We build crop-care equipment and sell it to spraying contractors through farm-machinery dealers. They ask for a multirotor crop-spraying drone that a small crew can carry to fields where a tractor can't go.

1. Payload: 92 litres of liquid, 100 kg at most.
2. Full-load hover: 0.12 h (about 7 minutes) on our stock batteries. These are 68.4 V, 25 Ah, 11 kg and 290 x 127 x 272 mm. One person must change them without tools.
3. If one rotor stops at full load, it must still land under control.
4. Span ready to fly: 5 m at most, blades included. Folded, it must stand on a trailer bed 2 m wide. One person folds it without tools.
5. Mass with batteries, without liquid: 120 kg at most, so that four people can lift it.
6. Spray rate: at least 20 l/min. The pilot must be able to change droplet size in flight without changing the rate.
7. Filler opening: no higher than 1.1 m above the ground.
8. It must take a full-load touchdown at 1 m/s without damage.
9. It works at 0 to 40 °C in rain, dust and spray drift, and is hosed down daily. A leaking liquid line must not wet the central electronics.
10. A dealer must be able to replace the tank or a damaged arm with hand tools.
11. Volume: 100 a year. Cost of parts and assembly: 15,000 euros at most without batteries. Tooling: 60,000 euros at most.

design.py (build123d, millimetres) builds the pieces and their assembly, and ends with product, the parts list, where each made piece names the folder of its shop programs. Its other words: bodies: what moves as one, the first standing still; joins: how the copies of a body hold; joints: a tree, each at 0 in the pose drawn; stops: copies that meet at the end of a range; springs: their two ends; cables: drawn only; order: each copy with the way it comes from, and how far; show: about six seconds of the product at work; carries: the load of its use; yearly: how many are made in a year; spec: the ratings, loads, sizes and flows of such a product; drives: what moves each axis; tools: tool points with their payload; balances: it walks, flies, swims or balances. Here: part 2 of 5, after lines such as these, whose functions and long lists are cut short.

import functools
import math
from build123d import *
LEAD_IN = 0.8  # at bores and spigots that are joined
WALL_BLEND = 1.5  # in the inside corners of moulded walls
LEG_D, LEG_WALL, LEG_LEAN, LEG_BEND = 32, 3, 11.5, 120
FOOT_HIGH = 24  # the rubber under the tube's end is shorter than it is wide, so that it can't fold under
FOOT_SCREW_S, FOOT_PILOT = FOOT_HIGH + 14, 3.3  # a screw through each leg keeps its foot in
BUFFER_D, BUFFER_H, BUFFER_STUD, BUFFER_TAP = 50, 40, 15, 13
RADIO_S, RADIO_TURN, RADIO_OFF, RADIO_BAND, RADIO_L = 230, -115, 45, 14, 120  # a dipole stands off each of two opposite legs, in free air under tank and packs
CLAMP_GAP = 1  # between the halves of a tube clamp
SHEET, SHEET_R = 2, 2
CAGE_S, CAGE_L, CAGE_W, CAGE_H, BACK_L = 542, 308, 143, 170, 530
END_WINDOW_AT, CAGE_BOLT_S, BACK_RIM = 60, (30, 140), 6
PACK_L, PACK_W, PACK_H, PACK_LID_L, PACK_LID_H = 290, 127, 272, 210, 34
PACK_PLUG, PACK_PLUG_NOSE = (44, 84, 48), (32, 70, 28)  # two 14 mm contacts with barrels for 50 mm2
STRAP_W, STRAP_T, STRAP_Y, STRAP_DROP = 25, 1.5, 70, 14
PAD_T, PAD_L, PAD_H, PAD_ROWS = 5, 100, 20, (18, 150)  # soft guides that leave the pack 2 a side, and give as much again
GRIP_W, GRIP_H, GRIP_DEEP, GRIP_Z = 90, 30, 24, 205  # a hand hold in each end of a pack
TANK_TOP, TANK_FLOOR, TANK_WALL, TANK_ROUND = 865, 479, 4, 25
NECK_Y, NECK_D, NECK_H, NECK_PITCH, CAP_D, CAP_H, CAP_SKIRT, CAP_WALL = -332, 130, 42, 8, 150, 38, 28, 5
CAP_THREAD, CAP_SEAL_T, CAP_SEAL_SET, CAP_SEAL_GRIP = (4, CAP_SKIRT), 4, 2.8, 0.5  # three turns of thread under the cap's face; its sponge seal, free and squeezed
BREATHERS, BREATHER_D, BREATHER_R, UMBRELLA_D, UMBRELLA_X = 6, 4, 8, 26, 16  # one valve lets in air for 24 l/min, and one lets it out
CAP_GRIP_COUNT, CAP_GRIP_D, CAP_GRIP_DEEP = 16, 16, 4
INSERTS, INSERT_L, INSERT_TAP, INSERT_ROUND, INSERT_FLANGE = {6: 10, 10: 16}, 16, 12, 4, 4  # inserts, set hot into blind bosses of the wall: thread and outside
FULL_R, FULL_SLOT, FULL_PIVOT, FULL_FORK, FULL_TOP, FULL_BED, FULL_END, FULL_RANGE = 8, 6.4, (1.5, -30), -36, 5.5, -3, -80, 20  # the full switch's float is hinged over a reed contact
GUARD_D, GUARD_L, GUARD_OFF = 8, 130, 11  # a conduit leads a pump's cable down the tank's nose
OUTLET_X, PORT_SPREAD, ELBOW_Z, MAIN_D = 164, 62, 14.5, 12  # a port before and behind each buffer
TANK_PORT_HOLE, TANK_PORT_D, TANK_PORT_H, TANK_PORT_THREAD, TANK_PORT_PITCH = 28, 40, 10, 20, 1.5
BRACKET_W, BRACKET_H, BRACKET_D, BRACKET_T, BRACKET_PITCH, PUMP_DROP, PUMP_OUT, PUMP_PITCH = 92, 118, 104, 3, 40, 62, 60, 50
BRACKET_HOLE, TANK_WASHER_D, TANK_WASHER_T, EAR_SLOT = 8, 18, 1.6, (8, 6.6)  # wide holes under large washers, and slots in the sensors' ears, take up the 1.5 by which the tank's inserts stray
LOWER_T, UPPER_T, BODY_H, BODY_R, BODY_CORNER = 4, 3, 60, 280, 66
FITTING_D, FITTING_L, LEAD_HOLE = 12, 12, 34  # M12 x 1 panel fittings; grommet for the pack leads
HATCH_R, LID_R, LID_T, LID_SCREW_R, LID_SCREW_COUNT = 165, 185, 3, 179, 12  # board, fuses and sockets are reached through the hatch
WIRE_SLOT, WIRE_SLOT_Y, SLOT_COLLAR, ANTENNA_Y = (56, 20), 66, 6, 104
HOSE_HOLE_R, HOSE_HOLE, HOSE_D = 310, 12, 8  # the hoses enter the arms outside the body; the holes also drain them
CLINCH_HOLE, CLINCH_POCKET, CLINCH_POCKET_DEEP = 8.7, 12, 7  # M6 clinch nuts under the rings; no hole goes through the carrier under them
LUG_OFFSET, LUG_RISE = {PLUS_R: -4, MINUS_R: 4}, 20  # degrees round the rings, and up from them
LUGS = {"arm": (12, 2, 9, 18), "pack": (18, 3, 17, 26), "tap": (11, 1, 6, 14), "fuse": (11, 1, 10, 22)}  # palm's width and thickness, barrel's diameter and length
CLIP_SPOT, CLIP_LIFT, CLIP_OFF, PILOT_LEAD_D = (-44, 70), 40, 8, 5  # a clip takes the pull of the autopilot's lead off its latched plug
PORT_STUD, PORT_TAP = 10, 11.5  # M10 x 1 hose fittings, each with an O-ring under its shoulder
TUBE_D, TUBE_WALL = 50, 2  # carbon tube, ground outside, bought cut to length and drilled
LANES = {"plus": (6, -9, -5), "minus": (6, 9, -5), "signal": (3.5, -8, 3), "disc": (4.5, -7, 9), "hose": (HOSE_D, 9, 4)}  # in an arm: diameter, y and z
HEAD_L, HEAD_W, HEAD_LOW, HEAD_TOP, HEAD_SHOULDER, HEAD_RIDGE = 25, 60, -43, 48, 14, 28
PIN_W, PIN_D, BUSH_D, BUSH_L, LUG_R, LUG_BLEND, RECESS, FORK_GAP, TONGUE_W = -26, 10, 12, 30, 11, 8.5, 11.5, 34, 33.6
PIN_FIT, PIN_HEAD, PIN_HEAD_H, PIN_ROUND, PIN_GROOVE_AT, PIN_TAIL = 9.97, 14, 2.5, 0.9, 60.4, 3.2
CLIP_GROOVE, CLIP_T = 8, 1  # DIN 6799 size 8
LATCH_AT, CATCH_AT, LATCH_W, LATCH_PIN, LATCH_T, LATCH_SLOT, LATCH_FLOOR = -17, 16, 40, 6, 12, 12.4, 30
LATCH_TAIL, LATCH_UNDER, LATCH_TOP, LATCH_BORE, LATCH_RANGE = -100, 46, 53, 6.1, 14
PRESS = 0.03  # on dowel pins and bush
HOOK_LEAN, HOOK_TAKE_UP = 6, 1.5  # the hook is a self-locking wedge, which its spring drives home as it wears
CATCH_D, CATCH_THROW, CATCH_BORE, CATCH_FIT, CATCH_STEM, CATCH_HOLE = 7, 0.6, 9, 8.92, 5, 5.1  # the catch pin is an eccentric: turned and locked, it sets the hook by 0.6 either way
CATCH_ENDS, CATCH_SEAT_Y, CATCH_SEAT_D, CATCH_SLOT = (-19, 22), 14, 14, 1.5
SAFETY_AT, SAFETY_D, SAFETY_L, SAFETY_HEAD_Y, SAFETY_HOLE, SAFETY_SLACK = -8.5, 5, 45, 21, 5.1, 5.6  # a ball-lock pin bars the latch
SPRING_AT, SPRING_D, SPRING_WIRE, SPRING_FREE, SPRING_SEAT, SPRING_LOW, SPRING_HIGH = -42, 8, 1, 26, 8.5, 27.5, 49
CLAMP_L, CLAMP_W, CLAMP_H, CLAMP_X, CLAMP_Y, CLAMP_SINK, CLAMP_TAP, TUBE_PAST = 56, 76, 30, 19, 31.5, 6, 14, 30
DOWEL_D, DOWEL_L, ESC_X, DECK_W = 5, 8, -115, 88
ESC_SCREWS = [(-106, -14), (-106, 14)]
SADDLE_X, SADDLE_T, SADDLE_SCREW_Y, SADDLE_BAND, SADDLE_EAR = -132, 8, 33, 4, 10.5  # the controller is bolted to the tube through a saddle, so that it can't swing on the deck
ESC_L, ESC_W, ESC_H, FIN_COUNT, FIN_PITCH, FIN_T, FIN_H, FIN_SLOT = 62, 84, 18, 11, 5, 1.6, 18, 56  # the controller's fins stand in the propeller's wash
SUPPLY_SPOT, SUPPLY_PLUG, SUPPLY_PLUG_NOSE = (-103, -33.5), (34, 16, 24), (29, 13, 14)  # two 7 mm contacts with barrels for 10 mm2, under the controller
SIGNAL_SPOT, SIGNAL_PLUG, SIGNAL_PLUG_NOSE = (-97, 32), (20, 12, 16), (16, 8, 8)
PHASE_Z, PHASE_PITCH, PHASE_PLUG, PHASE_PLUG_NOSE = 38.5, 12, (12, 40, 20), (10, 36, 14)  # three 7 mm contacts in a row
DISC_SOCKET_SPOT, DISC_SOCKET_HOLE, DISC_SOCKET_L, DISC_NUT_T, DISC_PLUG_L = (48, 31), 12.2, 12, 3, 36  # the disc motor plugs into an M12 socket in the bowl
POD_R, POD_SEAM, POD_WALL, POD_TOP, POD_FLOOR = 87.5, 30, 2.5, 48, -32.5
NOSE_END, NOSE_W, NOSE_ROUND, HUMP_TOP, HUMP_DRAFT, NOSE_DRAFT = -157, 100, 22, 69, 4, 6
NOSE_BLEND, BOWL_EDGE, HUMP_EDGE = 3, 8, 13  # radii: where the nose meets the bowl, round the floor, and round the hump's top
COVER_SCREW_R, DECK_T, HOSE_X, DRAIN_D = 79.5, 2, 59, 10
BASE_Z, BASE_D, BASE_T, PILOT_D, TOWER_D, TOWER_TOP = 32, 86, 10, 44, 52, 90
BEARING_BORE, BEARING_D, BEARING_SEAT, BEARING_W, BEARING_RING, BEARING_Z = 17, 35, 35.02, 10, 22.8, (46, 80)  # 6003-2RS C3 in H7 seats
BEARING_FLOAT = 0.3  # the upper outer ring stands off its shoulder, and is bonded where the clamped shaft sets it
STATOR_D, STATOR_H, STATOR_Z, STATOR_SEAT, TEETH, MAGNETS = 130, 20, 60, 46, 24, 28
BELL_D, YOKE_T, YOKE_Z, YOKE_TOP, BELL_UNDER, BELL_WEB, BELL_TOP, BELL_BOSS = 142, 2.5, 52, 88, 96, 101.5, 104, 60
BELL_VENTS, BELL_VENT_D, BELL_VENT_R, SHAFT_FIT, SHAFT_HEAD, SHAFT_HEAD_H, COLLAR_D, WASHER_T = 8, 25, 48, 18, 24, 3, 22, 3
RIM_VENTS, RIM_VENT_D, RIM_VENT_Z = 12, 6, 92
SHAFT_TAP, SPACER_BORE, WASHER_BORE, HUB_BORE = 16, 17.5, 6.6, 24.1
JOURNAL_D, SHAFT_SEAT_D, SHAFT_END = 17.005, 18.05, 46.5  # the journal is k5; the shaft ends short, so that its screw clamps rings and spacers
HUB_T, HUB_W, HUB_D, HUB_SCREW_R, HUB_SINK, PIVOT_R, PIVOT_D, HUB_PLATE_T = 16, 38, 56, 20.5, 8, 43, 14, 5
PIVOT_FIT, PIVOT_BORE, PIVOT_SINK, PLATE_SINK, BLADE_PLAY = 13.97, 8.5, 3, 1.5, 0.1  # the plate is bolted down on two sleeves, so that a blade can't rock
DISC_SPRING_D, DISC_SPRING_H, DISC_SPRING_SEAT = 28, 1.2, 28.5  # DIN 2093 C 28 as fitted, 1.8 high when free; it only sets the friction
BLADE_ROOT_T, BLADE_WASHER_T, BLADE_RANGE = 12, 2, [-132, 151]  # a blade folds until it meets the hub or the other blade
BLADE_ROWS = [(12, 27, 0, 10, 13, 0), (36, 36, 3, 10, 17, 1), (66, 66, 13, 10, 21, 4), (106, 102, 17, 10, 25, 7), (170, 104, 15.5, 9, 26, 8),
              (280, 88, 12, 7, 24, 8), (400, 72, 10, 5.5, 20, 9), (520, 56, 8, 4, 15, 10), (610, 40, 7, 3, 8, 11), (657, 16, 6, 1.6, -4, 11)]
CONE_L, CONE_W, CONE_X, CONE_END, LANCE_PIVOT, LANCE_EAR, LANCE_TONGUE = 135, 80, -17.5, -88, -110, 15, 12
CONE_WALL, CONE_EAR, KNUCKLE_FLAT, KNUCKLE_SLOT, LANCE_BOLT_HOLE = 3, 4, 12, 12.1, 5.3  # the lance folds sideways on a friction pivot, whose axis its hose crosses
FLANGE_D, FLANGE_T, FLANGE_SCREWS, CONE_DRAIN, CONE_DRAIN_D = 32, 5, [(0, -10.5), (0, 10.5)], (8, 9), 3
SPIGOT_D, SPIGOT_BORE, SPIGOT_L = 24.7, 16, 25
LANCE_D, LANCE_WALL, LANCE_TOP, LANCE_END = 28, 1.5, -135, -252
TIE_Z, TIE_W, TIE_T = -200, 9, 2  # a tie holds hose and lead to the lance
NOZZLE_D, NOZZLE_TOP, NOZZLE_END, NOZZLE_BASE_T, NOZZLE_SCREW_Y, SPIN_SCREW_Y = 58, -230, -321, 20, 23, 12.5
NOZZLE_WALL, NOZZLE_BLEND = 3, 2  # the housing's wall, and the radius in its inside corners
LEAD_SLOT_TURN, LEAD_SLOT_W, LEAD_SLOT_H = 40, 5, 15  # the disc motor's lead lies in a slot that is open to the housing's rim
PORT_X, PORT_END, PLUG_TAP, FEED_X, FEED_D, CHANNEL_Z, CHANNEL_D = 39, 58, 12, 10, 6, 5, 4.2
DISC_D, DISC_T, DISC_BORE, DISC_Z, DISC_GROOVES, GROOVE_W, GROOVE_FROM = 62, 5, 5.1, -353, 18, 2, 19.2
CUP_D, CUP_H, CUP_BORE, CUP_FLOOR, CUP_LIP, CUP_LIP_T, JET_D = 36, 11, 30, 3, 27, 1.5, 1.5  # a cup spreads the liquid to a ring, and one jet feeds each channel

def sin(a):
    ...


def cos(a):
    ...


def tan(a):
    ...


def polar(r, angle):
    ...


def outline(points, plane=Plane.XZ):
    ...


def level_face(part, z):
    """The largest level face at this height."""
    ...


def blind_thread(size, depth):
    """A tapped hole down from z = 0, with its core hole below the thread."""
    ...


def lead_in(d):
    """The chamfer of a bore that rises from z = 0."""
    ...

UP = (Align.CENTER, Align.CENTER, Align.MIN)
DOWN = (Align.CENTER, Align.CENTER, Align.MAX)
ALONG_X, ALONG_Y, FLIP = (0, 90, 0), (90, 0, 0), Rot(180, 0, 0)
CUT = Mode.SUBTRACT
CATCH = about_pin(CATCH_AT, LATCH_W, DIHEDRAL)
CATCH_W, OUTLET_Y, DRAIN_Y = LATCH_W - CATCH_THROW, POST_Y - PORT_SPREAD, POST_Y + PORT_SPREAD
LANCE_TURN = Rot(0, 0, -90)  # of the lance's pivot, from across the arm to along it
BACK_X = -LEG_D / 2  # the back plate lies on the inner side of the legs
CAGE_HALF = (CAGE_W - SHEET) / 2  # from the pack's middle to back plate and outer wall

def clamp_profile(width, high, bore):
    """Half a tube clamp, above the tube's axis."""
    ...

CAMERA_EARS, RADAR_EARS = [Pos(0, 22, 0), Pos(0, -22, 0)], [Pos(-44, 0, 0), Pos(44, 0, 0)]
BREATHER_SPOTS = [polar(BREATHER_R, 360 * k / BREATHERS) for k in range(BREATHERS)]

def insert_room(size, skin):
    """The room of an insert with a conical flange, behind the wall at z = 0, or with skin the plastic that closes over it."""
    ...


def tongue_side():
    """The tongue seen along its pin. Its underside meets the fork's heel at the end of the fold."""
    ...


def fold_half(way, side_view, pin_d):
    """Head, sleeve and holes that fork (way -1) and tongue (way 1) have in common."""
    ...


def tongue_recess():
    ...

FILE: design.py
def make_fold_tongue():
    with BuildPart() as part:
        add(fold_half(1, tongue_side(), BUSH_D))
        extrude(Plane.YZ.offset(RECESS) * tongue_recess(), amount=-HEAD_L, mode=CUT)
        with Locations((CATCH_AT, 0, CATCH_W)):
            Cylinder(CATCH_HOLE / 2, HEAD_W, rotation=ALONG_Y, mode=CUT)
            Cylinder(CATCH_BORE / 2, HEAD_W, rotation=ALONG_Y, align=UP, mode=CUT)
            with Locations((0, CATCH_SEAT_Y, 0)):
                Cylinder(CATCH_SEAT_D / 2, HEAD_W, rotation=ALONG_Y, align=DOWN, mode=CUT)
    return part.part


def make_catch_pin():
    """A slotted journal, the eccentric on which the hook bears, and an M5 stem whose nut draws the eccentric against the far cheek."""
    head, end = CATCH_ENDS
    with BuildPart() as part:
        with Locations((0, 0, head)):
            Cylinder(CATCH_FIT / 2, -head - LATCH_SLOT / 2, align=UP)
            Cylinder(CATCH_STEM / 2, end - head, align=UP)
        chamfer(part.edges().sort_by(Axis.Z)[-1], 0.5)
        with Locations((0, -CATCH_THROW, 0)):
            Cylinder(CATCH_D / 2, LATCH_SLOT)
        with Locations((0, 0, head)):
            Box(CATCH_SLOT, CATCH_BORE, CATCH_SLOT, align=UP, mode=CUT)
    return part.part


def make_fold_pin():
    """z = 0 is the underside of its head."""
    r, groove, end = PIN_FIT / 2, PIN_GROOVE_AT, PIN_GROOVE_AT + PIN_TAIL
    with BuildPart() as part:
        revolve(outline([(0, -PIN_HEAD_H), (PIN_HEAD / 2, -PIN_HEAD_H), (PIN_HEAD / 2, 0), (r, 0), (r, groove), (CLIP_GROOVE / 2, groove), (CLIP_GROOVE / 2, groove + CLIP_T + 0.05),
                         (r, groove + CLIP_T + 0.05), (r, end - 0.7), (r - 0.7, end), (0, end)]), Axis.Z)
        fillet(part.edges().filter_by(GeomType.CIRCLE).filter_by_position(Axis.Z, 0, 0).sort_by(SortBy.RADIUS)[0], PIN_ROUND)
    return part.part


def latch_side():
    """A thumb tail, a boss on the pivot, and a wedge hook with a ramp that the catch pin lifts."""
    x, z = CATCH
    r = CATCH_D / 2
    roof = z + r + HOOK_TAKE_UP
    throat, tip = [(x + r / cos(HOOK_LEAN) - (high - z) * tan(HOOK_LEAN), high) for high in (roof, z - r)]
    with BuildSketch() as sketch:
        Polygon((LATCH_TAIL, LATCH_TOP), (LATCH_TAIL, LATCH_UNDER), (LATCH_AT - 13, LATCH_UNDER), (LATCH_AT - 5, LATCH_FLOOR + 3.5), (x - 18, LATCH_FLOOR + 1.2),
                (x - 14, LATCH_FLOOR + 1.2), (x - 9, roof), throat, tip, (tip[0] + 2, z - r), (x + 15, LATCH_UNDER), (x + 11, LATCH_TOP), align=None)
        for corner, radius in (((LATCH_AT - 13, LATCH_UNDER), 5), ((x - 9, roof), 3), (throat, 2.7), ((LATCH_TAIL, LATCH_TOP), 3), ((x + 11, LATCH_TOP), 4)):
            fillet(sketch.vertices().sort_by_distance((*corner, 0))[0], radius)
    return sketch.sketch


def make_fold_latch():
    with BuildPart() as part:
        extrude(Plane.XZ * latch_side(), amount=LATCH_T / 2, both=True)
        for x, d in ((LATCH_AT, LATCH_BORE), (SAFETY_AT, SAFETY_SLACK)):
            with Locations((x, 0, LATCH_W)):
                Cylinder(d / 2, LATCH_T, rotation=ALONG_Y, mode=CUT)
        with Locations((SPRING_AT, 0, SPRING_HIGH)):
            Cylinder(SPRING_SEAT / 2, 5, align=DOWN, mode=CUT)
    return part.part


def make_latch_spring():
    return ring(SPRING_D - 2 * SPRING_WIRE, SPRING_D, SPRING_HIGH - SPRING_LOW)


# ---------------------------------------------------------------- pod and motor

CLAMP_SCREWS = [(x, y) for x in (-CLAMP_X, CLAMP_X) for y in (-CLAMP_Y, CLAMP_Y)]
BOWL_SCREWS = [(0, -CLAMP_Y), (0, CLAMP_Y)]
COVER_SCREWS = [polar(COVER_SCREW_R, a) for a in (45, 135, 225, 315)]
SADDLE_SCREWS = [(SADDLE_X, -SADDLE_SCREW_Y), (SADDLE_X, SADDLE_SCREW_Y)]
ESC_TAPS = [(x - ESC_X, y) for x, y in ESC_SCREWS + SADDLE_SCREWS]
HUB_SCREWS = [polar(HUB_SCREW_R, a) for a in (45, 135, 225, 315)]
PIVOTS = [(PIVOT_R, 0), (-PIVOT_R, 0)]


def make_motor_clamp():
    with BuildPart() as part:
        extrude(clamp_profile(CLAMP_W, CLAMP_H, TUBE_D), amount=CLAMP_L / 2, both=True)
        with Locations((0, 0, CLAMP_H)):
            with Locations(*CLAMP_SCREWS):
                CounterBoreHole(2.75, 4.75, CLAMP_SINK)
            with Locations(*BOWL_SCREWS):
                add(blind_thread(4, CLAMP_TAP), mode=CUT)
            Hole((DOWEL_D - PRESS) / 2)
    return part.part


def saddle_outline(strap):
    """Half a clamp above the tube's axis: the saddle reaches the deck, and the strap is a band with two ears."""
    high = SADDLE_EAR if strap else CLAMP_H
    with BuildSketch() as sketch:
        with Locations((0, (high + CLAMP_GAP / 2) / 2)):
            RectangleRounded(CLAMP_W + 2, high - CLAMP_GAP / 2, 1)
        if strap:
            Circle(TUBE_D / 2 + SADDLE_BAND)
            split(bisect_by=Plane.XZ.offset(-CLAMP_GAP / 2), keep=Keep.BOTTOM)
            fillet(sketch.vertices().filter_by(lambda v: abs(v.Y - high) < 0.01 and abs(v.X) < SADDLE_SCREW_Y), 2)
        Circle(TUBE_D / 2, mode=CUT)
    return sketch.sketch


def saddle_half(strap):
    with BuildPart() as part:
        extrude(saddle_outline(strap), amount=SADDLE_T)
        with Locations((-SADDLE_SCREW_Y, 0, SADDLE_T / 2), (SADDLE_SCREW_Y, 0, SADDLE_T / 2)):
            Cylinder(2.25, CLAMP_H, rotation=ALONG_Y, align=DOWN, mode=CUT)
    return part.part


def make_controller_saddle():
    return saddle_half(False)


def make_saddle_strap():
    return saddle_half(True)


def deck_outline():
    with BuildSketch() as sketch:
        Circle(BASE_D / 2 + 2)
        for turn in (45, -45):
            SlotCenterToCenter(2 * COVER_SCREW_R, 9, rotation=turn)
        with Locations((ESC_X / 2 - 15, 0)):
            RectangleRounded(-ESC_X + 30, DECK_W, 12)
        for spots, d in (([(0, 0)], PILOT_D + 0.3), (CLAMP_SCREWS, 5.5), (COVER_SCREWS, 3.4), (ESC_SCREWS + SADDLE_SCREWS, 4.5)):
            with Locations(*spots):
                Circle(d / 2, mode=CUT)
        with Locations(SIGNAL_SPOT):
            RectangleRounded(SIGNAL_PLUG[0] + 2, SIGNAL_PLUG[1] + 2, 2, mode=CUT)
        with Locations((SUPPLY_SPOT[0], SUPPLY_SPOT[1] - SUPPLY_PLUG[1] / 2)):
            RectangleRounded(SUPPLY_PLUG[0] + 2, 2 * SUPPLY_PLUG[1] + 2, 2, mode=CUT)
    return sketch.sketch


def make_pod_deck():  # carries controller and cover
    with BuildPart() as part:
        extrude(deck_outline(), amount=DECK_T)
    return part.part


def nose(inset, high, draft):
    """The pod's drafted nose, from the seam up or down by high."""
    lean = abs(high) * tan(draft)
    with BuildPart() as part:
        for z, less in ((POD_SEAM, inset), (POD_SEAM + high, inset + lean)):
            with BuildSketch(Plane.XY.offset(z)):
                with Locations((NOSE_END / 2, 0)):
                    RectangleRounded(-NOSE_END - 2 * less, NOSE_W - 2 * less, NOSE_ROUND - less)
        loft(ruled=True)
    return part.part


@functools.cache
def bowl_body(inset):
    floor = POD_FLOOR + inset
    with BuildPart() as part:
        with BuildSketch(Plane.XZ) as half:
            Polygon((0, floor), (72 - inset / 2, floor), (82.5 - inset, -16 + inset / 4), (POD_R - 0.05 - inset, POD_SEAM - 2), (POD_R - inset, POD_SEAM), (0, POD_SEAM), align=None)
            fillet(half.vertices().filter_by(lambda v: v.X > 1 and floor + 1 < v.Y < 0), 10 - inset)
        revolve(axis=Axis.Z)
        add(nose(inset, floor - POD_SEAM, NOSE_DRAFT))
        fillet(part.edges(Select.NEW).filter_by(lambda e: floor + 0.01 < e.center().Z < POD_SEAM - 0.01), NOSE_BLEND + inset)
        fillet(level_face(part, floor).edges(), BOWL_EDGE - inset)
        with Locations((ESC_X + 10, 0, floor)):  # a sump under the controller
            Cone(12 - inset * 0.7, 17 - inset * 0.7, 8, align=DOWN)
        fillet(level_face(part, floor).inner_wires()[0].edges(), WALL_BLEND + inset)
        fillet(part.faces().sort_by(Axis.Z)[0].edges(), WALL_BLEND + POD_WALL - inset)
    return part.part


def make_pod_bowl():
    gap = TUBE_D / 2 + 0.5
    with BuildPart() as part:
        add(bowl_body(0))
        add(bowl_body(POD_WALL), mode=CUT)
        with BuildSketch(Plane.YZ.offset(NOSE_END + 15)):
            Circle(gap)
            Polygon((gap, 0), (gap + 1, POD_SEAM + 1), (-gap - 1, POD_SEAM + 1), (-gap, 0), align=None)
        extrude(amount=-20, mode=CUT)
        with Locations((0, 0, POD_FLOOR)):
            for spots, d in ((BOWL_SCREWS, 4.5), ([(HOSE_X, 0)], DRAIN_D), ([DISC_SOCKET_SPOT], DISC_SOCKET_HOLE), ([(ESC_X + 10, 0)], 4)):
                with Locations(*spots):
                    Cylinder(d / 2, 20, mode=CUT)
    return part.part


def bell_room(inset):
    with BuildPart() as part:
        with Locations((0, 0, POD_TOP - POD_WALL - (0 if inset else 1))):
            Cone(BELL_D / 2 + 2.5 + inset, BELL_D / 2 + 3.5 + inset, 30, align=UP)
    return part.part


@functools.cache
def cover_body(inset):
    top = POD_TOP - inset
    with BuildPart() as hump:
        add(nose(inset, HUMP_TOP - POD_SEAM - inset, HUMP_DRAFT))
        fillet(hump.faces().sort_by(Axis.Z)[-1].edges(), HUMP_EDGE - inset)
        add(bell_room(inset), mode=CUT)
        if inset:
            fillet(hump.edges(Select.NEW).sort_by(Axis.Z)[-1], WALL_BLEND)
    with BuildPart() as part:
        with BuildSketch(Plane.XZ) as half:
            Polygon((0, POD_SEAM), (POD_R - inset, POD_SEAM), (POD_R - 0.5 - inset, 39 - inset / 2), (78 - inset / 2, top), (0, top), align=None)
            fillet(half.vertices().filter_by(lambda v: v.X > 1 and v.Y > POD_SEAM + 1), WALL_BLEND + POD_WALL - inset)
        revolve(axis=Axis.Z)
        add(hump.part)
    return part.part


def fin_slot():
    """Across the hump, down to the controller's case."""
    high = HUMP_TOP - BASE_Z - ESC_H + 1
    with BuildPart() as part:
        with BuildSketch(Plane.XZ), Locations((ESC_X, BASE_Z + ESC_H)):
            Trapezoid(FIN_SLOT + 2 * high * tan(HUMP_DRAFT), high, 90 - HUMP_DRAFT, rotation=180, align=(Align.CENTER, Align.MAX))
        extrude(amount=NOSE_W, both=True)
    return part.part


def make_pod_cover():
    with BuildPart() as part:
        add(cover_body(0))
        add(cover_body(POD_WALL), mode=CUT)
        with BuildPart(mode=Mode.PRIVATE) as bosses:
            with Locations(*[(x, y, POD_SEAM + DECK_T) for x, y in COVER_SCREWS]):
                Cone(3, 3.3, 15, align=UP)
            add(cover_body(POD_WALL / 2), mode=Mode.INTERSECT)
        add(bosses.part)
        with Locations(*[(x, y, POD_SEAM + DECK_T) for x, y in COVER_SCREWS]):
            Cone(1.2, 1.08, 9.5, align=UP, mode=CUT)
        add(bell_room(0), mode=CUT)
        add(fin_slot(), mode=CUT)
    return part.part


def base_profile():
    seat, low, high = BEARING_SEAT / 2, BEARING_Z[0] + BEARING_W, BEARING_Z[1] - BEARING_FLOAT
    outside = [(PILOT_D / 2, BASE_Z - 1.5), (PILOT_D / 2, BASE_Z), (BASE_D / 2, BASE_Z), (BASE_D / 2, BASE_Z + BASE_T), (TOWER_D / 2, BASE_Z + BASE_T), (TOWER_D / 2, STATOR_Z),
               (STATOR_SEAT / 2 - 0.05, STATOR_Z), (STATOR_SEAT / 2 - 0.05, TOWER_TOP - 1), (STATOR_SEAT / 2 - 1.05, TOWER_TOP)]
    inside = [(seat + 0.5, TOWER_TOP), (seat, TOWER_TOP - 0.5), (seat, high), (seat - 2, high), (seat - 2, low), (seat, low), (seat, BEARING_Z[0]),
              (seat + 0.5, BEARING_Z[0] - 1), (seat + 0.5, BASE_Z - 1.5)]
    return outside, inside


def make_motor_base():
    with BuildPart() as part:
        revolve(outline(sum(base_profile(), [])), Axis.Z)
        with Locations(*[(x, y, BASE_Z) for x, y in CLAMP_SCREWS]):
            Cylinder(2.5, BASE_T, align=UP, mode=CUT)
    return part.part


BELL_SPIGOT = BELL_D / 2 - YOKE_T - 0.05
BELL_VENT_SPOTS = [polar(BELL_VENT_R, 360 * k / BELL_VENTS + 22.5) for k in range(BELL_VENTS)]


def make_motor_bell():
    r, inner = BELL_D / 2, BELL_SPIGOT - 2.5
    with BuildPart() as part:
        revolve(outline([(SHAFT_FIT / 2, BELL_UNDER), (inner, BELL_UNDER), (inner, YOKE_TOP - 4), (BELL_SPIGOT - 0.5, YOKE_TOP - 4), (BELL_SPIGOT, YOKE_TOP - 3.5), (BELL_SPIGOT, YOKE_TOP),
                         (r, YOKE_TOP), (r, BELL_WEB - 2), (r - 2, BELL_WEB), (BELL_BOSS / 2, BELL_WEB), (BELL_BOSS / 2, BELL_TOP),
                         (SHAFT_FIT / 2 + LEAD_IN, BELL_TOP), (SHAFT_FIT / 2, BELL_TOP - LEAD_IN)]), Axis.Z)
        with Locations((0, 0, BELL_TOP)):
            with Locations(*BELL_VENT_SPOTS):
                Hole(BELL_VENT_D / 2)
            with Locations(*HUB_SCREWS):
                Hole(2.5)
        with Locations((0, 0, RIM_VENT_Z)), PolarLocations(r, RIM_VENTS):
            Cylinder(RIM_VENT_D / 2, 2 * (r - inner + 1), rotation=ALONG_X, mode=CUT)
    return part.part


def shaft_profile(stock=0):
    """With stock, as it is turned before journal and seat are ground."""
    r, seat, top = JOURNAL_D / 2, SHAFT_SEAT_D / 2, BELL_TOP + SHAFT_HEAD_H
    return [(r - 0.5, SHAFT_END), (r + stock, SHAFT_END + 0.5 + stock), (r + stock, BELL_UNDER + 2 * stock), (seat + stock, BELL_UNDER + 1 + 2 * stock), (seat + stock, BELL_TOP),
            (SHAFT_HEAD / 2, BELL_TOP), (SHAFT_HEAD / 2, top)]


def make_motor_shaft():  # its head is the pilot of the propeller hub
    with BuildPart() as part:
        revolve(outline([(0, SHAFT_END), *shaft_profile(), (0, BELL_TOP + SHAFT_HEAD_H)]), Axis.Z)
        with Locations(Pos(0, 0, SHAFT_END) * FLIP):
            add(blind_thread(6, SHAFT_TAP), mode=CUT)
    return part.part


def ring(bore, d, high):
    with BuildPart() as part:
        Cylinder(d / 2, high, align=UP)
        Cylinder(bore / 2, high, align=UP, mode=CUT)
    return part.part


def make_shaft_spacer():
    return ring(SPACER_BORE, COLLAR_D, BELL_UNDER - TOWER_TOP)


def make_bearing_spacer():  # between the inner rings
    return ring(SPACER_BORE, COLLAR_D, BEARING_Z[1] - BEARING_Z[0] - BEARING_W)


def make_shaft_washer():
    return ring(WASHER_BORE, COLLAR_D, WASHER_T)


def hub_outline(disc):
    with BuildSketch() as sketch:
        SlotCenterToCenter(2 * PIVOT_R, HUB_W)
        if disc:
            Circle(HUB_D / 2)
            fillet(sketch.vertices().filter_by(lambda v: abs(v.X) < PIVOT_R - 1 and abs(abs(v.Y) - HUB_W / 2) < 0.01), 8)
    return sketch.sketch


def make_propeller_hub():
    with BuildPart() as part:
        extrude(hub_outline(True), amount=HUB_T)
        add(lead_in(HUB_BORE), mode=CUT)
        with Locations((0, 0, HUB_T)):
            Hole(HUB_BORE / 2)
            with Locations(*HUB_SCREWS):
                CounterBoreHole(2.75, 4.75, HUB_SINK)
            with Locations(*PIVOTS):
                CounterBoreHole(4, PIVOT_D / 2, PIVOT_SINK)
                Hole(DISC_SPRING_SEAT / 2, DISC_SPRING_H - BLADE_PLAY)
    return part.part


def make_hub_plate():
    with BuildPart() as part:
        extrude(hub_outline(False), amount=HUB_PLATE_T)
        with Locations(*[Pos(x, y, 0) * FLIP for x, y in PIVOTS]):
            CounterBoreHole(PIVOT_BORE / 2, PIVOT_D / 2, PLATE_SINK)
    return part.part


PIVOT_L = PIVOT_SINK + BLADE_PLAY + 2 * BLADE_WASHER_T + BLADE_ROOT_T + PLATE_SINK


def make_pivot_sleeve():
    with BuildPart() as part:
        add(ring(PIVOT_BORE, PIVOT_FIT, PIVOT_L))
        chamfer(part.edges().filter_by(GeomType.CIRCLE).group_by(SortBy.RADIUS)[-1], 0.3)
    return part.part


# ---------------------------------------------------------------- lance

def cone_body(inset):
    """The bracket's cone with a recess for each screw, or with inset the room inside it."""
    with BuildPart() as part:
        for land in (0, 2):
            with BuildSketch(Plane.XY.offset(POD_FLOOR - land)), Locations((CONE_X + inset / 6, 0)):
                SlotOverall(CONE_L - 2.6 * inset - land / 20, CONE_W - 2.2 * inset - land / 20)
        with BuildSketch(Plane.XY.offset(CONE_END + inset)):
            SlotOverall(38 - inset, 34 - 1.4 * inset)
        loft(ruled=True)
        for side in (-1, 1):
            with BuildPart(mode=CUT):
                for z, r in ((POD_FLOOR - (0 if inset else CONE_EAR), 4.2 + inset), (CONE_END, 5.4 + inset)):
                    with BuildSketch(Plane.XY.offset(z).rotated((0, 0, 90 * side))) as recess:
                        Polygon((CLAMP_Y - r, -r), (CONE_W, -r - 2), (CONE_W, r + 2), (CLAMP_Y - r, r), align=None)
                        fillet(recess.vertices().group_by(Axis.X)[0], r - 1)
                loft(ruled=True)
    return part.part


def make_lance_bracket():
    with BuildPart() as part:
        add(cone_body(0))
        add(cone_body(CONE_WALL), mode=CUT)
        with Locations(*[(x, y, POD_FLOOR) for x, y in BOWL_SCREWS]):
            Cylinder(2.25, CONE_EAR, align=DOWN, mode=CUT)
        for spots, d in ((FLANGE_SCREWS, 4.5), ([CONE_DRAIN], CONE_DRAIN_D)):
            with Locations(*[LANCE_TURN * Pos(x, y, CONE_END) for x, y in spots]):
                Cylinder(d / 2, CONE_WALL, align=UP, mode=CUT)
    return part.part


def lance_side():
    """The lance's tongue is square on one side and round on the other, so that the lance folds one way only."""
    inner, outer, low = 0.4 - LANCE_EAR, LANCE_EAR - 3, LANCE_PIVOT - LANCE_EAR
    with BuildSketch() as sketch:
        Polygon((inner, CONE_END), (inner, low + 0.4), (0, low + 0.4), (3, low), (outer, low), (outer, CONE_END), align=None)
        fillet(sketch.vertices().sort_by_distance((inner, low, 0))[0], -inner - 0.1)
    return sketch.sketch


def make_lance_tongue():
    with BuildPart() as part:
        extrude(Plane.XZ * lance_side(), amount=LANCE_TONGUE / 2, both=True)
        with Locations((0, 0, LANCE_PIVOT)):
            Cylinder(LANCE_BOLT_HOLE / 2, LANCE_TONGUE, rotation=ALONG_Y, mode=CUT)
        with Locations((0, 0, CONE_END)):
            Cylinder(FLANGE_D / 2, FLANGE_T, align=DOWN)
            for spots, d in ((FLANGE_SCREWS, 4), ([CONE_DRAIN], CONE_DRAIN_D)):
                with Locations(*spots):
                    Cylinder(d / 2, FLANGE_T, align=DOWN, mode=CUT)
    return part.part


def spigot_profile():
    r, end = SPIGOT_D / 2, LANCE_TOP - SPIGOT_L
    return [(r - LEAD_IN, end), (r, end + LEAD_IN), (r, LANCE_TOP), (LANCE_EAR, LANCE_TOP)]


def make_lance_knuckle():
    """A ball-ended clevis, which its bolt draws onto the tongue."""
    with BuildPart() as part:
        with BuildSketch(Plane.XZ):
            with BuildLine():
                Polyline((0, LANCE_PIVOT + LANCE_EAR), (0, LANCE_TOP), (SPIGOT_BORE / 2, LANCE_TOP), (SPIGOT_BORE / 2, LANCE_TOP - SPIGOT_L), *spigot_profile(), (LANCE_EAR, LANCE_PIVOT))
                CenterArc((0, LANCE_PIVOT), LANCE_EAR, 0, 90)
            make_face()
        revolve(axis=Axis.Z)
        with Locations((0, 0, LANCE_PIVOT)):
            Box(3 * LANCE_EAR, KNUCKLE_SLOT, 2 * LANCE_EAR, mode=CUT)
            with GridLocations(0, 2 * KNUCKLE_FLAT + LANCE_EAR, 1, 2):
                Box(3 * LANCE_EAR, LANCE_EAR, 2 * LANCE_EAR, mode=CUT)
            Cylinder(LANCE_BOLT_HOLE / 2, 2 * LANCE_EAR, rotation=ALONG_Y, mode=CUT)
    return part.part


def make_lance_tube():
    return ring(LANCE_D - 2 * LANCE_WALL, LANCE_D, LANCE_TOP - LANCE_END)


NOZZLE_SCREWS = [(0, -NOZZLE_SCREW_Y), (0, NOZZLE_SCREW_Y)]
SPIN_SCREWS = [(0, -SPIN_SCREW_Y), (0, SPIN_SCREW_Y)]

def housing_body():
    r, boss = NOZZLE_D / 2, LANCE_D / 2 + 3
    with BuildPart() as part:
        with BuildSketch(Plane.XZ) as half:
            root, shoulder = (boss + 0.5, LANCE_END + 1), (r - 1, LANCE_END - 4)
            Polygon((0, NOZZLE_TOP), (boss, NOZZLE_TOP), root, shoulder, (r, NOZZLE_END + 22), (r - 1.2, NOZZLE_END + 19), (r - 1.2, NOZZLE_END + 8),
                    (r, NOZZLE_END + 6), (r, NOZZLE_END), (0, NOZZLE_END), align=None)
            for corner, radius in ((root, NOZZLE_BLEND), (shoulder, NOZZLE_BLEND + NOZZLE_WALL)):
                fillet(half.vertices().sort_by_distance((*corner, 0))[0], radius)
        revolve(axis=Axis.Z)
        for side in (-1, 1):  # a flute behind each screw pillar
            with BuildSketch(Plane.XZ.offset(side * (r + 1))), Locations((0, (LANCE_END + NOZZLE_END) / 2 + 10)):
                SlotOverall(LANCE_END - NOZZLE_END - 10, 3.4, rotation=90)
            extrude(amount=-side * (r + 1.5 - NOZZLE_SCREW_Y), taper=2, mode=CUT)
    return part.part


def housing_socket():
    with BuildPart() as part:
        with Locations((0, 0, LANCE_END)):
            Cone(LANCE_D / 2 + 0.15, LANCE_D / 2 + 0.4, NOZZLE_TOP - LANCE_END, align=UP)
        with Locations(Pos(0, 0, NOZZLE_TOP) * FLIP):
            add(lead_in(LANCE_D + 0.5))
    return part.part


def make_nozzle_housing():
    r = NOZZLE_D / 2
    with BuildPart() as part:
        add(housing_body())
        add(housing_socket(), mode=CUT)
        with BuildSketch(Plane.XZ) as half:
            shoulder, root = (r - 1 - NOZZLE_WALL, LANCE_END - 6), (LANCE_D / 2 + 4, LANCE_END - 2.5)
            Polygon((0, NOZZLE_END), (r - 0.2 - NOZZLE_WALL, NOZZLE_END), shoulder, root, (LANCE_D / 2 - 3, LANCE_END - 2.5), (LANCE_D / 2 - 3, LANCE_END), (0, LANCE_END), align=None)
            for corner in (shoulder, root):
                fillet(half.vertices().sort_by_distance((*corner, 0))[0], NOZZLE_BLEND)
        revolve(axis=Axis.Z, mode=CUT)
        with BuildPart():
            with Locations(*[(x, y, NOZZLE_END) for x, y in NOZZLE_SCREWS]):
                Cone(2.8, 3.9, LANCE_END - NOZZLE_END, align=UP)
            add(housing_body(), mode=Mode.INTERSECT)
        with Locations(*[(x, y, NOZZLE_END) for x, y in NOZZLE_SCREWS]):
            Cone(1.2, 1.05, 12, align=UP, mode=CUT)
        with BuildSketch(Plane.YZ.rotated((0, 0, LEAD_SLOT_TURN))) as slot, Locations((0, NOZZLE_END)):
            Trapezoid(LEAD_SLOT_W + 2 * LEAD_SLOT_H * tan(2), LEAD_SLOT_H, 88, align=(Align.CENTER, Align.MIN))
            fillet(slot.vertices().group_by(Axis.Y)[-1], 2)
        extrude(amount=r + 1, mode=CUT)
    return part.part


def nozzle_base_outline():
    with BuildSketch() as sketch:
        Circle(NOZZLE_D / 2)
        with Locations((PORT_END / 2, 0)):
            RectangleRounded(PORT_END, 20, 4)
        fillet(sketch.vertices().filter_by(lambda v: 20 < v.X < PORT_X and abs(abs(v.Y) - 10) < 0.01), 6)
    return sketch.sketch


def make_nozzle_base():
    """Carries the disc motor, and leads the liquid, which takes the motor's heat, from the M10 x 1 port to the disc."""
    with BuildPart() as part:
        extrude(nozzle_base_outline(), amount=NOZZLE_BASE_T)
        with Locations((PORT_END, 0, CHANNEL_Z)):
            Cylinder(CHANNEL_D / 2, PORT_END - FEED_X + 2, rotation=ALONG_X, align=DOWN, mode=CUT)
            with Locations((FEED_X - 2 - PORT_END, 0, 0)):
                Cone(0, CHANNEL_D / 2, 0.3 * CHANNEL_D, rotation=ALONG_X, align=DOWN, mode=CUT)
            Cylinder(2.5, PLUG_TAP, rotation=ALONG_X, align=DOWN, mode=CUT)
        with Locations((PORT_X, 0, NOZZLE_BASE_T)):
            Cylinder(5, PORT_TAP, align=DOWN, mode=CUT)
            Cylinder(4.5, NOZZLE_BASE_T - CHANNEL_Z, align=DOWN, mode=CUT)
        with Locations((FEED_X, 0, 0)):
            Cylinder(FEED_D / 2, CHANNEL_Z, align=UP, mode=CUT)
        Cylinder(5, NOZZLE_BASE_T, align=UP, mode=CUT)
        with Locations(*NOZZLE_SCREWS, *SPIN_SCREWS):
            Cylinder(1.7, NOZZLE_BASE_T, align=UP, mode=CUT)
            Cylinder(3.25, NOZZLE_BASE_T - 3, align=UP, mode=CUT)
    return part.part


def make_spray_disc():
    r, cup, bore, lip = DISC_D / 2, CUP_D / 2, CUP_BORE / 2, CUP_H - CUP_LIP_T
    with BuildPart() as part:
        revolve(outline([(DISC_BORE / 2, 0), (r, 0), (r, DISC_T), (cup, DISC_T), (cup, CUP_H), (CUP_LIP / 2, CUP_H), (CUP_LIP / 2, lip), (bore, lip), (bore, CUP_FLOOR), (DISC_BORE / 2, CUP_FLOOR)]), Axis.Z)
        with BuildSketch(Plane.XY.offset(DISC_T)):
            with PolarLocations(GROOVE_FROM + 10, DISC_GROOVES):
                SlotCenterToCenter(20, GROOVE_W)
        extrude(amount=CUP_FLOOR - DISC_T, mode=CUT)
        with Locations((0, 0, (CUP_FLOOR + DISC_T) / 2)), PolarLocations(GROOVE_FROM, DISC_GROOVES):
            Cylinder(JET_D / 2, GROOVE_FROM - bore + 1, rotation=ALONG_X, align=DOWN, mode=CUT)
    return part.part


# ---------------------------------------------------------------- bought parts

CAP_HEADS = {3: (5.5, 2.5), 4: (7, 3), 5: (8.5, 4), 6: (10, 5), 8: (13, 6)}  # ISO 4762: head, key
BUTTON_HEADS = {3: (5.7, 2), 4: (7.6, 2.5), 5: (9.5, 3), 6: (10.5, 4), 8: (14, 5), 10: (17.5, 6)}  # ISO 7380: head, key
LOCK_NUTS = {5: (8, 4.7, 6.2), 6: (10, 5.2, 7), 8: (13, 6.8, 9.2)}  # ISO 7040: flats, hexagon, height


def hexagon(flats, z):
    with BuildSketch(Plane.XY.offset(z)) as sketch:
        RegularPolygon(flats / 2, 6, major_radius=False)
    return sketch.sketch


def turned(points, key=None):
    """A round part from its (r, z) outline; key: flats, top and depth of a hexagon socket."""
    with BuildPart() as part:
        revolve(outline(points), Axis.Z)
        if key:
            extrude(hexagon(key[0], key[1]), amount=-key[2], mode=CUT)
    return part.part


def make_cap_screw(d, length):
    head, key = CAP_HEADS[d]
    return turned([(0, -length), (d / 2, -length), (d / 2, 0), (head / 2, 0), (head / 2, d), (0, d)], (key, d, 0.55 * d))


def make_button_screw(d, length):
    head, key = BUTTON_HEADS[d]
    return turned([(0, -length), (d / 2, -length), (d / 2, 0), (head / 2, 0), (head / 2, 0.12 * d), (0.65 * key, 0.55 * d), (0, 0.55 * d)], (key, 0.55 * d, 0.35 * d))


def make_tapping_screw(d, length):
    return turned([(0, -length), (0.1 * d, -length), (d / 2, 0.8 * d - length), (d / 2, 0), (0.95 * d, 0), (0.95 * d, 0.48 * d), (0.62 * d, 0.8 * d), (0, 0.8 * d)])


def make_lock_nut(d):
    flats, low, high = LOCK_NUTS[d]
    with BuildPart() as part:
        extrude(hexagon(flats, 0), amount=low)
        Cylinder(0.46 * flats, high, align=UP)
        Cylinder(d / 2, high, align=UP, mode=CUT)
    return part.part


def make_dome_nut():
    with BuildPart() as part:
        extrude(hexagon(8, 0), amount=4)
        Cylinder(3.8, 10, align=UP)
        fillet(part.edges().sort_by(Axis.Z)[-1], 3.6)
        Cylinder(2.5, 6, align=UP, mode=CUT)
    return part.part


def make_dowel(d, length):
    return turned([(0, 0), (0.4 * d, 0), (d / 2, d / 10), (d / 2, length - d / 10), (0.4 * d, length), (0, length)])


def make_pin_clip():
    with BuildPart() as part:
        with BuildSketch():
            Circle(8)
            Circle(CLIP_GROOVE / 2, mode=CUT)
            Polygon((0, 0), (9, -4.3), (9, 4.3), align=None, mode=CUT)
        extrude(amount=CLIP_T)
    return part.part


def make_thin_nut(d, flats, high):
    with BuildPart() as part:
        extrude(hexagon(flats, 0), amount=high)
        Cylinder(d / 2, high, align=UP, mode=CUT)
    return part.part


def make_clinch_nut():  # M6
    return turned([(3, -0.9), (CLINCH_HOLE / 2, -0.9), (CLINCH_HOLE / 2, 0), (5.5, 0), (5.5, 4), (3, 4)])


def make_safety_pin():  # its balls are left out
    r = SAFETY_D / 2 - 0.02
    return turned([(0, -SAFETY_L), (r - 0.5, -SAFETY_L), (r, 0.5 - SAFETY_L), (r, 0), (5.5, 0), (5.5, 3), (3.5, 5), (3.5, 11), (5.5, 13), (5.5, 15), (2, 15), (2, 18), (0, 18)])


def make_disc_spring():  # 0.8 thick, as fitted
    r, bore, h = DISC_SPRING_D / 2, PIVOT_D / 2 + 0.1, DISC_SPRING_H
    return turned([(bore, 0), (bore + 1, 0), (r, h - 0.8), (r, h), (r - 1, h), (bore, 0.8)])


def make_stator():
    r = STATOR_D / 2
    with BuildPart() as part:
        with BuildSketch():
            Circle(r - 18)
            Circle(r - 23, mode=CUT)
            Circle(STATOR_SEAT / 2 + 5)
            with PolarLocations(r - 30, 6):
                Rectangle(18, 6)
            Circle(STATOR_SEAT / 2, mode=CUT)
            with PolarLocations(r - 9.5, TEETH):
                Rectangle(18.6, 7)
        extrude(amount=STATOR_H)
        with Locations((0, 0, STATOR_H / 2)), PolarLocations(r - 10, TEETH):
            Box(14, 11, STATOR_H + 12)  # a coil on each tooth
    return part.part


def make_magnet_ring():
    r = BELL_D / 2
    with BuildPart() as part:
        with Locations((0, 0, YOKE_Z)):
            add(ring(BELL_D - 2 * YOKE_T, BELL_D, YOKE_TOP - YOKE_Z))
        with Locations((0, 0, STATOR_Z)), PolarLocations(r - YOKE_T - 1.2, MAGNETS):
            Box(3.4, 11, STATOR_H, align=UP)
    return part.part


PHASE_PLACE = Pos(ESC_L / 2, 0, PHASE_Z - BASE_Z) * Rot(*ALONG_X)


def make_motor_controller():
    """A finned metal case, with the motor's socket in its front and the sockets for supply and signal underneath."""
    with BuildPart() as part:
        with BuildSketch():
            RectangleRounded(ESC_L, ESC_W, 8)
        extrude(amount=ESC_H)
        with Locations((0, 0, ESC_H)), GridLocations(FIN_PITCH, 0, FIN_COUNT, 1):
            Box(FIN_T, ESC_W - 2, FIN_H, align=UP)
        chamfer(part.edges().filter_by(Axis.X).group_by(Axis.Z)[-1], 7)
        with Locations(*ESC_TAPS):
            Cylinder(2, 9, align=UP, mode=CUT)
        for (x, y), size in ((SUPPLY_SPOT, SUPPLY_PLUG_NOSE), (SIGNAL_SPOT, SIGNAL_PLUG_NOSE)):
            with Locations((x - ESC_X, y)):
                Box(*size, align=UP, mode=CUT)
        with Locations(PHASE_PLACE):
            Box(*PHASE_PLUG_NOSE, align=DOWN, mode=CUT)
    return part.part


def plug(size, nose_size):
    """Its nose lies under z = 0 and grips in its socket; the key and the pins are left out."""
    with BuildPart() as part:
        Box(nose_size[0] + 0.05, *nose_size[1:], align=DOWN)
        Box(*size, align=UP)
        chamfer(part.faces().sort_by(Axis.Z)[-1].edges(), min(size) / 6)
    return part.part


def make_blade(hand):
    """A folding blade along x from its bushed pivot; hand 1 turns anticlockwise seen from above."""
    def aerofoil(x, chord, pitch, thick, ahead, up):
        def skin(way):
            for t in (0, 0.04, 0.15, 0.35, 0.65, 1)[::way]:
                rise = 0.16 * chord * t * (1 - t) * min(pitch / 8, 1) + way * (thick * 1.3 * math.sqrt(t) * (1 - t) + 0.3 * t)
                yield x, hand * (ahead - t * chord * cos(pitch) - rise * sin(pitch)), up - t * chord * sin(pitch) + rise * cos(pitch)
        with BuildLine() as line:
            lower, upper = list(skin(-1)), list(skin(1))
            Spline(*lower, *upper[1:])
            Line(upper[-1], lower[0])
        return Face(line.wire())
    with BuildPart() as part:
        loft([aerofoil(*row) for row in BLADE_ROWS])
        Cylinder(HUB_W / 2, BLADE_ROOT_T)
        Cylinder(PIVOT_D / 2 + 0.02, BLADE_ROOT_T, mode=CUT)
    return part.part


def make_foot():
    r, stem = LEG_D / 2 + 0.5, LEG_D / 2 - LEG_WALL + 0.4
    with BuildPart() as part:
        with Locations((0, 0, r / cos(LEG_LEAN))):
            Sphere(r)
            Cylinder(r, FOOT_HIGH - r / cos(LEG_LEAN), align=UP)
        with Locations((0, 0, FOOT_HIGH)):
            Cylinder(stem, 25, align=UP)
        with Locations((0, 0, FOOT_SCREW_S)):
            Cylinder(2.25, LEG_D, rotation=ALONG_Y, mode=CUT)
    return part.part


def make_buffer():
    return turned([(5, 0), (BUFFER_D / 2, 0), (BUFFER_D / 2, BUFFER_H), (5, BUFFER_H), (5, BUFFER_H + BUFFER_STUD), (0, BUFFER_H + BUFFER_STUD), (0, BUFFER_TAP), (5, BUFFER_TAP)])


def make_insert(size):  # without its knurl
    with BuildPart() as part:
        add(insert_room(size, 0))
        Cylinder(size / 2, INSERT_TAP, align=DOWN, mode=CUT)
    return part.part


def make_tank_cap():
    """z = 0 is the face that presses its seal on the neck."""
    r, neck, top = CAP_D / 2, NECK_D / 2, CAP_H - CAP_SKIRT
    first, last = CAP_THREAD
    with BuildPart() as part:
        revolve(outline([(0, top), (33, top), (37, CAP_WALL), (r - 2, CAP_WALL), (r, CAP_WALL - 2), (r, -last), (neck, -last), (neck, -first),
                         (neck + 1, -first), (neck + 1, 0), (0, 0)]), Axis.Z)
        with Locations((-UMBRELLA_X, 0), (UMBRELLA_X, 0)), Locations((0, 0), *BREATHER_SPOTS):
            Cylinder(BREATHER_D / 2, top, align=UP, mode=CUT)
        with PolarLocations(r + CAP_GRIP_D / 2 - CAP_GRIP_DEEP, CAP_GRIP_COUNT):
            Cylinder(CAP_GRIP_D / 2, 2 * CAP_H, mode=CUT)
    return part.part


def make_pack():
    """It stands on z = 0, with its socket on top."""
    with BuildPart() as part:
        Box(PACK_W, PACK_L, PACK_H - PACK_LID_H, align=UP)
        fillet(part.edges(), 8)
        with Locations((0, 0, PACK_H - PACK_LID_H)):
            Box(PACK_W - 18, PACK_LID_L, PACK_LID_H, align=UP)
        chamfer(part.faces().sort_by(Axis.Z)[-1].edges(), 6)
        with Locations((0, 0, PACK_H)):
            Box(*PACK_PLUG_NOSE, align=DOWN, mode=CUT)
        for side in (-1, 1):
            with BuildSketch(Plane.XZ.offset(side * PACK_L / 2)), Locations((0, GRIP_Z)):
                RectangleRounded(GRIP_W, GRIP_H, 8)
            extrude(amount=-side * GRIP_DEEP, mode=CUT)
    return part.part


def make_strap():
    """Over the pack, and looped through a slot on each side; x as for the cage."""
    t, middle, half, slot = STRAP_T, BACK_X + CAGE_HALF, PACK_W / 2, CAGE_H - STRAP_DROP + 2.5
    top, shoulder = SHEET + PACK_H, SHEET + PACK_H - PACK_LID_H
    with BuildPart() as part:
        with BuildSketch(Plane.XZ):
            for side, wall, rim in ((-1, BRACKET_T, CAGE_H + BACK_RIM), (1, SHEET, CAGE_H)):
                under = [(0, top), (half - 15, top), (half - 9, top - 6), (half, shoulder - 6), (CAGE_HALF - t, rim + t), (CAGE_HALF - t, slot - t)]
                over = [(CAGE_HALF + wall + t, slot - t), (CAGE_HALF + wall + t, rim + t), (CAGE_HALF, rim + t), (half + t, shoulder - 6), (half - 9 + t, top - 5), (half - 14, top + t), (0, top + t)]
                Polygon(*[(middle + side * x, z) for x, z in (under + over)[::side]], align=None)
                with Locations((middle + side * (CAGE_HALF + wall / 2), (slot + rim) / 2)):
                    Rectangle(wall, rim - slot, mode=CUT)
        extrude(amount=STRAP_W / 2, both=True)
    return part.part


def make_pack_pad():
    with BuildPart() as part:
        Box(PAD_T, PAD_L, PAD_H, align=(Align.MAX, Align.CENTER, Align.CENTER))
    return part.part


def make_umbrella_valve():
    """Under the cap it lets air in, and on top it lets the pressure out; neither lets the liquid slop out."""
    r, top = BREATHER_D / 2, CAP_H - CAP_SKIRT
    return turned([(0, -2.5), (3, -2.5), (UMBRELLA_D / 2, -0.6), (UMBRELLA_D / 2, 0), (r, 0), (r, top), (r + 0.6, top), (r - 0.5, top + 3), (0, top + 3)])


def hose_socket(length):
    """A push-in socket for the main hose, along z."""
    r = MAIN_D / 2
    return turned([(4.5, 0), (r + 3, 0), (r + 3, length), (r, length), (r, length - 14), (4.5, length - 14)])


PORT_DEEP = TANK_PORT_H + TANK_WALL
PORT_SCREW = [(TANK_PORT_THREAD / 2, -PORT_DEEP), (TANK_PORT_THREAD / 2, 0), (15, 0), (15, 5)]  # the thread and flange of what goes into a tank port; its O-ring is left out


def make_outlet_strainer():
    """Its windows reach down to the tank's floor."""
    with BuildPart() as part:
        revolve(outline([(0, -44), (8.5, -44), (8.5, -PORT_DEEP), *PORT_SCREW, (10, 5), (10, 24), (0, 24)]), Axis.Z)
        with Locations((0, 0, ELBOW_Z)):
            add(hose_socket(30), rotation=ALONG_Y)
            Cylinder(4.5, 30, rotation=ALONG_Y, align=UP, mode=CUT)
        with Locations((0, 0, ELBOW_Z + 5)):
            Cylinder(5.5, 70, align=DOWN, mode=CUT)
        with Locations((0, 0, -PORT_DEEP - 3.6)):
            Cylinder(3.4, TANK_PORT_THREAD, rotation=ALONG_X, mode=CUT)
    return part.part


def make_empty_switch():  # a float on an upright stem
    return turned([(0, -42), (8, -42), (8, -22), (4, -20), (4, -PORT_DEEP), *PORT_SCREW, (4, 5), (4, 10), (0, 10)])


def make_full_switch():
    """It lies level in the wall; it is turned until its fork points up, and a sealing nut locks it there."""
    with BuildPart() as part:
        revolve(outline([(0, FULL_END), (FULL_R, FULL_END), (FULL_R, -PORT_DEEP), (TANK_PORT_THREAD / 2, -PORT_DEEP), (TANK_PORT_THREAD / 2, 8), (4, 8), (4, 18), (0, 18)]), Axis.Z)
        extrude(hexagon(22, 8), amount=5)
        for wide, y, z in ((20, FULL_BED, FULL_FORK), (FULL_SLOT, FULL_BED, FULL_PIVOT[1] + 6), (20, FULL_TOP, FULL_PIVOT[1] + 6)):
            with Locations((0, y, z)):
                Box(wide, 20, z - FULL_END, align=(Align.CENTER, Align.MIN, Align.MAX), mode=CUT)
        with Locations((0, *FULL_PIVOT)):
            Cylinder(1.2, 8, rotation=ALONG_X)
    return part.part


def make_full_float():
    """Lifted, its shoulder meets the fork's upper edge."""
    y, z = FULL_PIVOT
    shoulder = z - (FULL_TOP - y) * sin(FULL_RANGE) - (z - FULL_FORK) * cos(FULL_RANGE)
    with BuildPart() as part:
        with Locations((0, 0, FULL_END)):
            Cylinder(FULL_R, shoulder - FULL_END, align=UP)
        split(bisect_by=Plane.XZ.offset(-FULL_BED), keep=Keep.BOTTOM)
        with BuildSketch(Plane.YZ):
            SlotCenterPoint((FULL_PIVOT[0], FULL_FORK), FULL_PIVOT, 8)
            with Locations(FULL_PIVOT):
                Circle(1.3, mode=CUT)
        extrude(amount=FULL_SLOT / 2 - 0.2, both=True)
    return part.part


def make_drain_plug():
    with BuildPart() as part:
        revolve(outline([(0, -PORT_DEEP), *PORT_SCREW, (0, 5)]), Axis.Z)
        with Locations((0, 0, 5)):
            Box(28, 5, 12, align=UP)
    return part.part


def make_pump():
    """Head below and motor above, on z = 0; the inlet points to -x and the outlet to +x."""
    with BuildPart() as part:
        with BuildSketch():
            RectangleRounded(78, 78, 16)
        extrude(amount=38)
        revolve(outline([(0, 38), (36, 38), (36, 43), (46, 47), (46, 70), (44, 71), (44, 75), (46, 76), (46, 104), (39, 113), (0, 113)]), Axis.Z)
        for way in ((0, -90, 0), ALONG_X):
            with Locations((0, 0, 20)):
                add(hose_socket(56), rotation=way)
                Cylinder(4.5, 56, rotation=way, align=UP, mode=CUT)
        revolve(outline([(0, 11), (23, 11), (23, 29), (4.05, 29), (4.05, 52), (25, 52), (25, 96), (0, 96)]), Axis.Z, mode=CUT)
        with Locations((-PUMP_PITCH / 2, 0, 0), (PUMP_PITCH / 2, 0, 0)):
            Cylinder(2.5, 9, align=UP, mode=CUT)
    return part.part


def make_pump_rotor():
    with BuildPart() as part:
        revolve(outline([(0, 11.1), (8, 11.1), (8, 28.9), (4, 28.9), (4, 54), (24, 54), (24, 94), (0, 94)]), Axis.Z)
        with Locations((0, 0, 20)), PolarLocations(14, 6):
            Box(16, 3, 17)
    return part.part


def cased(size, ears, window):
    """A sealed sensor on z = 0 with two screw ears, slotted toward each other, and a raised window: width, height and place."""
    with BuildPart() as part:
        with BuildSketch():
            RectangleRounded(size[0], size[1], 8)
        extrude(amount=size[2])
        fillet(part.faces().sort_by(Axis.Z)[-1].edges(), 4)
        with Locations(*ears):
            Cylinder(9.5, 3, align=UP)
        for z, more in ((0, 0), (3, 5.4)):  # the slots, and over them room for the heads
            with BuildSketch(Plane.XY.offset(z)), Locations(*ears):
                SlotOverall(EAR_SLOT[0] + more, EAR_SLOT[1] + more, rotation=90 if ears[0].position.Y else 0)
            extrude(amount=size[2], mode=CUT)
        with Locations((0, window[2], size[2])):
            Box(window[0], window[1], 2, align=UP)
    return part.part


def make_camera():
    with BuildPart() as part:
        add(cased((66, 66, 30), CAMERA_EARS, (36, 8, -10)))
        with Locations((0, 5, 30)):
            Cylinder(8, 5, align=UP)
    return part.part


def make_terrain_radar():
    return cased((74, 60, 14), RADAR_EARS, (40, 30, 0))


def make_radio_antenna():
    """A band clamp round the leg, a stand-off of a third of a wavelength, and a dipole that hangs from it."""
    with BuildPart() as part:
        with BuildSketch():
            Circle(LEG_D / 2 + 2.5)
            SlotCenterPoint((RADIO_OFF / 2, 0), (RADIO_OFF, 0), 10)
            Circle(LEG_D / 2, mode=CUT)
        extrude(amount=RADIO_BAND)
        with Locations((RADIO_OFF, 0, 0)):
            Cone(3.5, 4.5, RADIO_L, align=DOWN)
    return part.part


def p_clip(bore, off, screw, wide, thick, length):
    """A tab on z = 0 with a screw hole, and beside it a loop along y."""
    with BuildPart() as part:
        with BuildSketch():
            Circle(wide / 2)
            Rectangle(off, wide, align=(Align.MIN, Align.CENTER))
            Circle(screw / 2, mode=CUT)
        extrude(amount=thick)
        with Locations((off, 0, bore / 2 + 1.5)):
            Cylinder(bore / 2 + 1.4, length, rotation=ALONG_Y)
            Cylinder(bore / 2, max(length, wide), rotation=ALONG_Y, mode=CUT)
    return part.part


def make_lead_guard():  # conduit and clip are drawn as one
    return p_clip(GUARD_D - 3, GUARD_OFF, 6.6, 14, BRACKET_T, GUARD_L)


def make_lead_clip():
    return p_clip(PILOT_LEAD_D, CLIP_OFF, 3.2, 8, 1, 8)


def make_hose_tie():
    """One loop round the lance, a spacer, and one loop round hose and lead."""
    loop = (HOSE_D + LANES["disc"][0]) / 2
    with BuildPart() as part:
        with BuildSketch():
            Rectangle(PORT_X, 6, align=(Align.MIN, Align.CENTER))
            for spot, r in (((0, 0), LANCE_D / 2), ((PORT_X, loop - HOSE_D / 2), loop)):
                with Locations(spot):
                    Circle(r + TIE_T)
                    Circle(r, mode=CUT)
        extrude(amount=TIE_W / 2, both=True)
    return part.part


def make_disc_socket():
    """Its flange lies on z = 0, and its M12 x 1 thread passes the wall; the pins are left out."""
    return turned([(0, -10), (5, -10), (5, -3), (8, -3), (8, 0), (FITTING_D / 2, 0), (FITTING_D / 2, DISC_SOCKET_L), (0, DISC_SOCKET_L)])


def make_disc_plug():
    """z = 0 is the floor of its coupling nut."""
    return turned([(0, 0), (FITTING_D / 2, 0), (FITTING_D / 2, -6), (7.5, -6), (7.5, 5), (6.5, 6), (6.5, DISC_PLUG_L - 10), (4, DISC_PLUG_L), (0, DISC_PLUG_L)])


def panel_fitting(w, h, high):
    """A unit on an M12 x 1 stud; the bore for its lead is left out."""
    with BuildPart() as part:
        with BuildSketch():
            RectangleRounded(w, h, min(w, h) / 4)
        extrude(amount=high)
        fillet(part.faces().sort_by(Axis.Z)[-1].edges(), min(high / 3, 5))
        Cylinder(FITTING_D / 2, FITTING_L, align=DOWN)
    return part.part


def make_lamp():
    return panel_fitting(30, 16, 5)


def make_obstacle_radar():
    return panel_fitting(84, 50, 20)


def make_grommet(hole, sheet):
    r = hole / 2
    return turned([(r - 3, -2), (r, -2), (r + 1, 0), (r, 0), (r, sheet), (r + 3, sheet), (r + 3, sheet + 2), (r - 3, sheet + 2)])


def make_blind_grommet():  # closes the socket's hole in a pod without a lance
    r = DISC_SOCKET_HOLE / 2
    return turned([(0, -2), (r, -2), (r + 1, 0), (r, 0), (r, POD_WALL), (r + 2, POD_WALL), (r + 2, POD_WALL + 1), (0, POD_WALL + 1)])


def make_slot_grommet():  # its collar keeps water on the lid out of the bay
    with BuildPart() as part:
        for low, high, more, mode in ((-1.5, 0, 2, Mode.ADD), (0, LID_T + SLOT_COLLAR, 0, Mode.ADD), (LID_T, LID_T + 2, 6, Mode.ADD), (-1.5, LID_T + SLOT_COLLAR, -4, CUT)):
            with BuildSketch(Plane.XY.offset(low)):
                SlotOverall(WIRE_SLOT[0] + more, WIRE_SLOT[1] + more)
            extrude(amount=high - low, mode=mode)
    return part.part


def sleeve_grommet(hole, wall, lip):
    """Pressed into a hole or a tube's mouth, which lies at z = 0."""
    r = hole / 2
    return turned([(r - wall, -7), (r - 0.3, -7), (r + 0.2, -6), (r + 0.2, 0), (r + lip, 0), (r + lip, 2), (r - wall, 2)])


def make_vent_plug():
    """It lets the body breathe and drain through a labyrinth, which is left out."""
    with BuildPart() as part:
        extrude(hexagon(15, 0), amount=8)
        Cylinder(FITTING_D / 2, LOWER_T, align=DOWN)
        Cylinder(1.5, 20, mode=CUT)
    return part.part


def lug_barrel(kind):
    """Where a lug's barrel begins: z points along its lead."""
    d = LUGS[kind][2]
    return Pos(6 + d / 5, 0, d / 2) * Rot(0, 90 - LUG_RISE, 0)
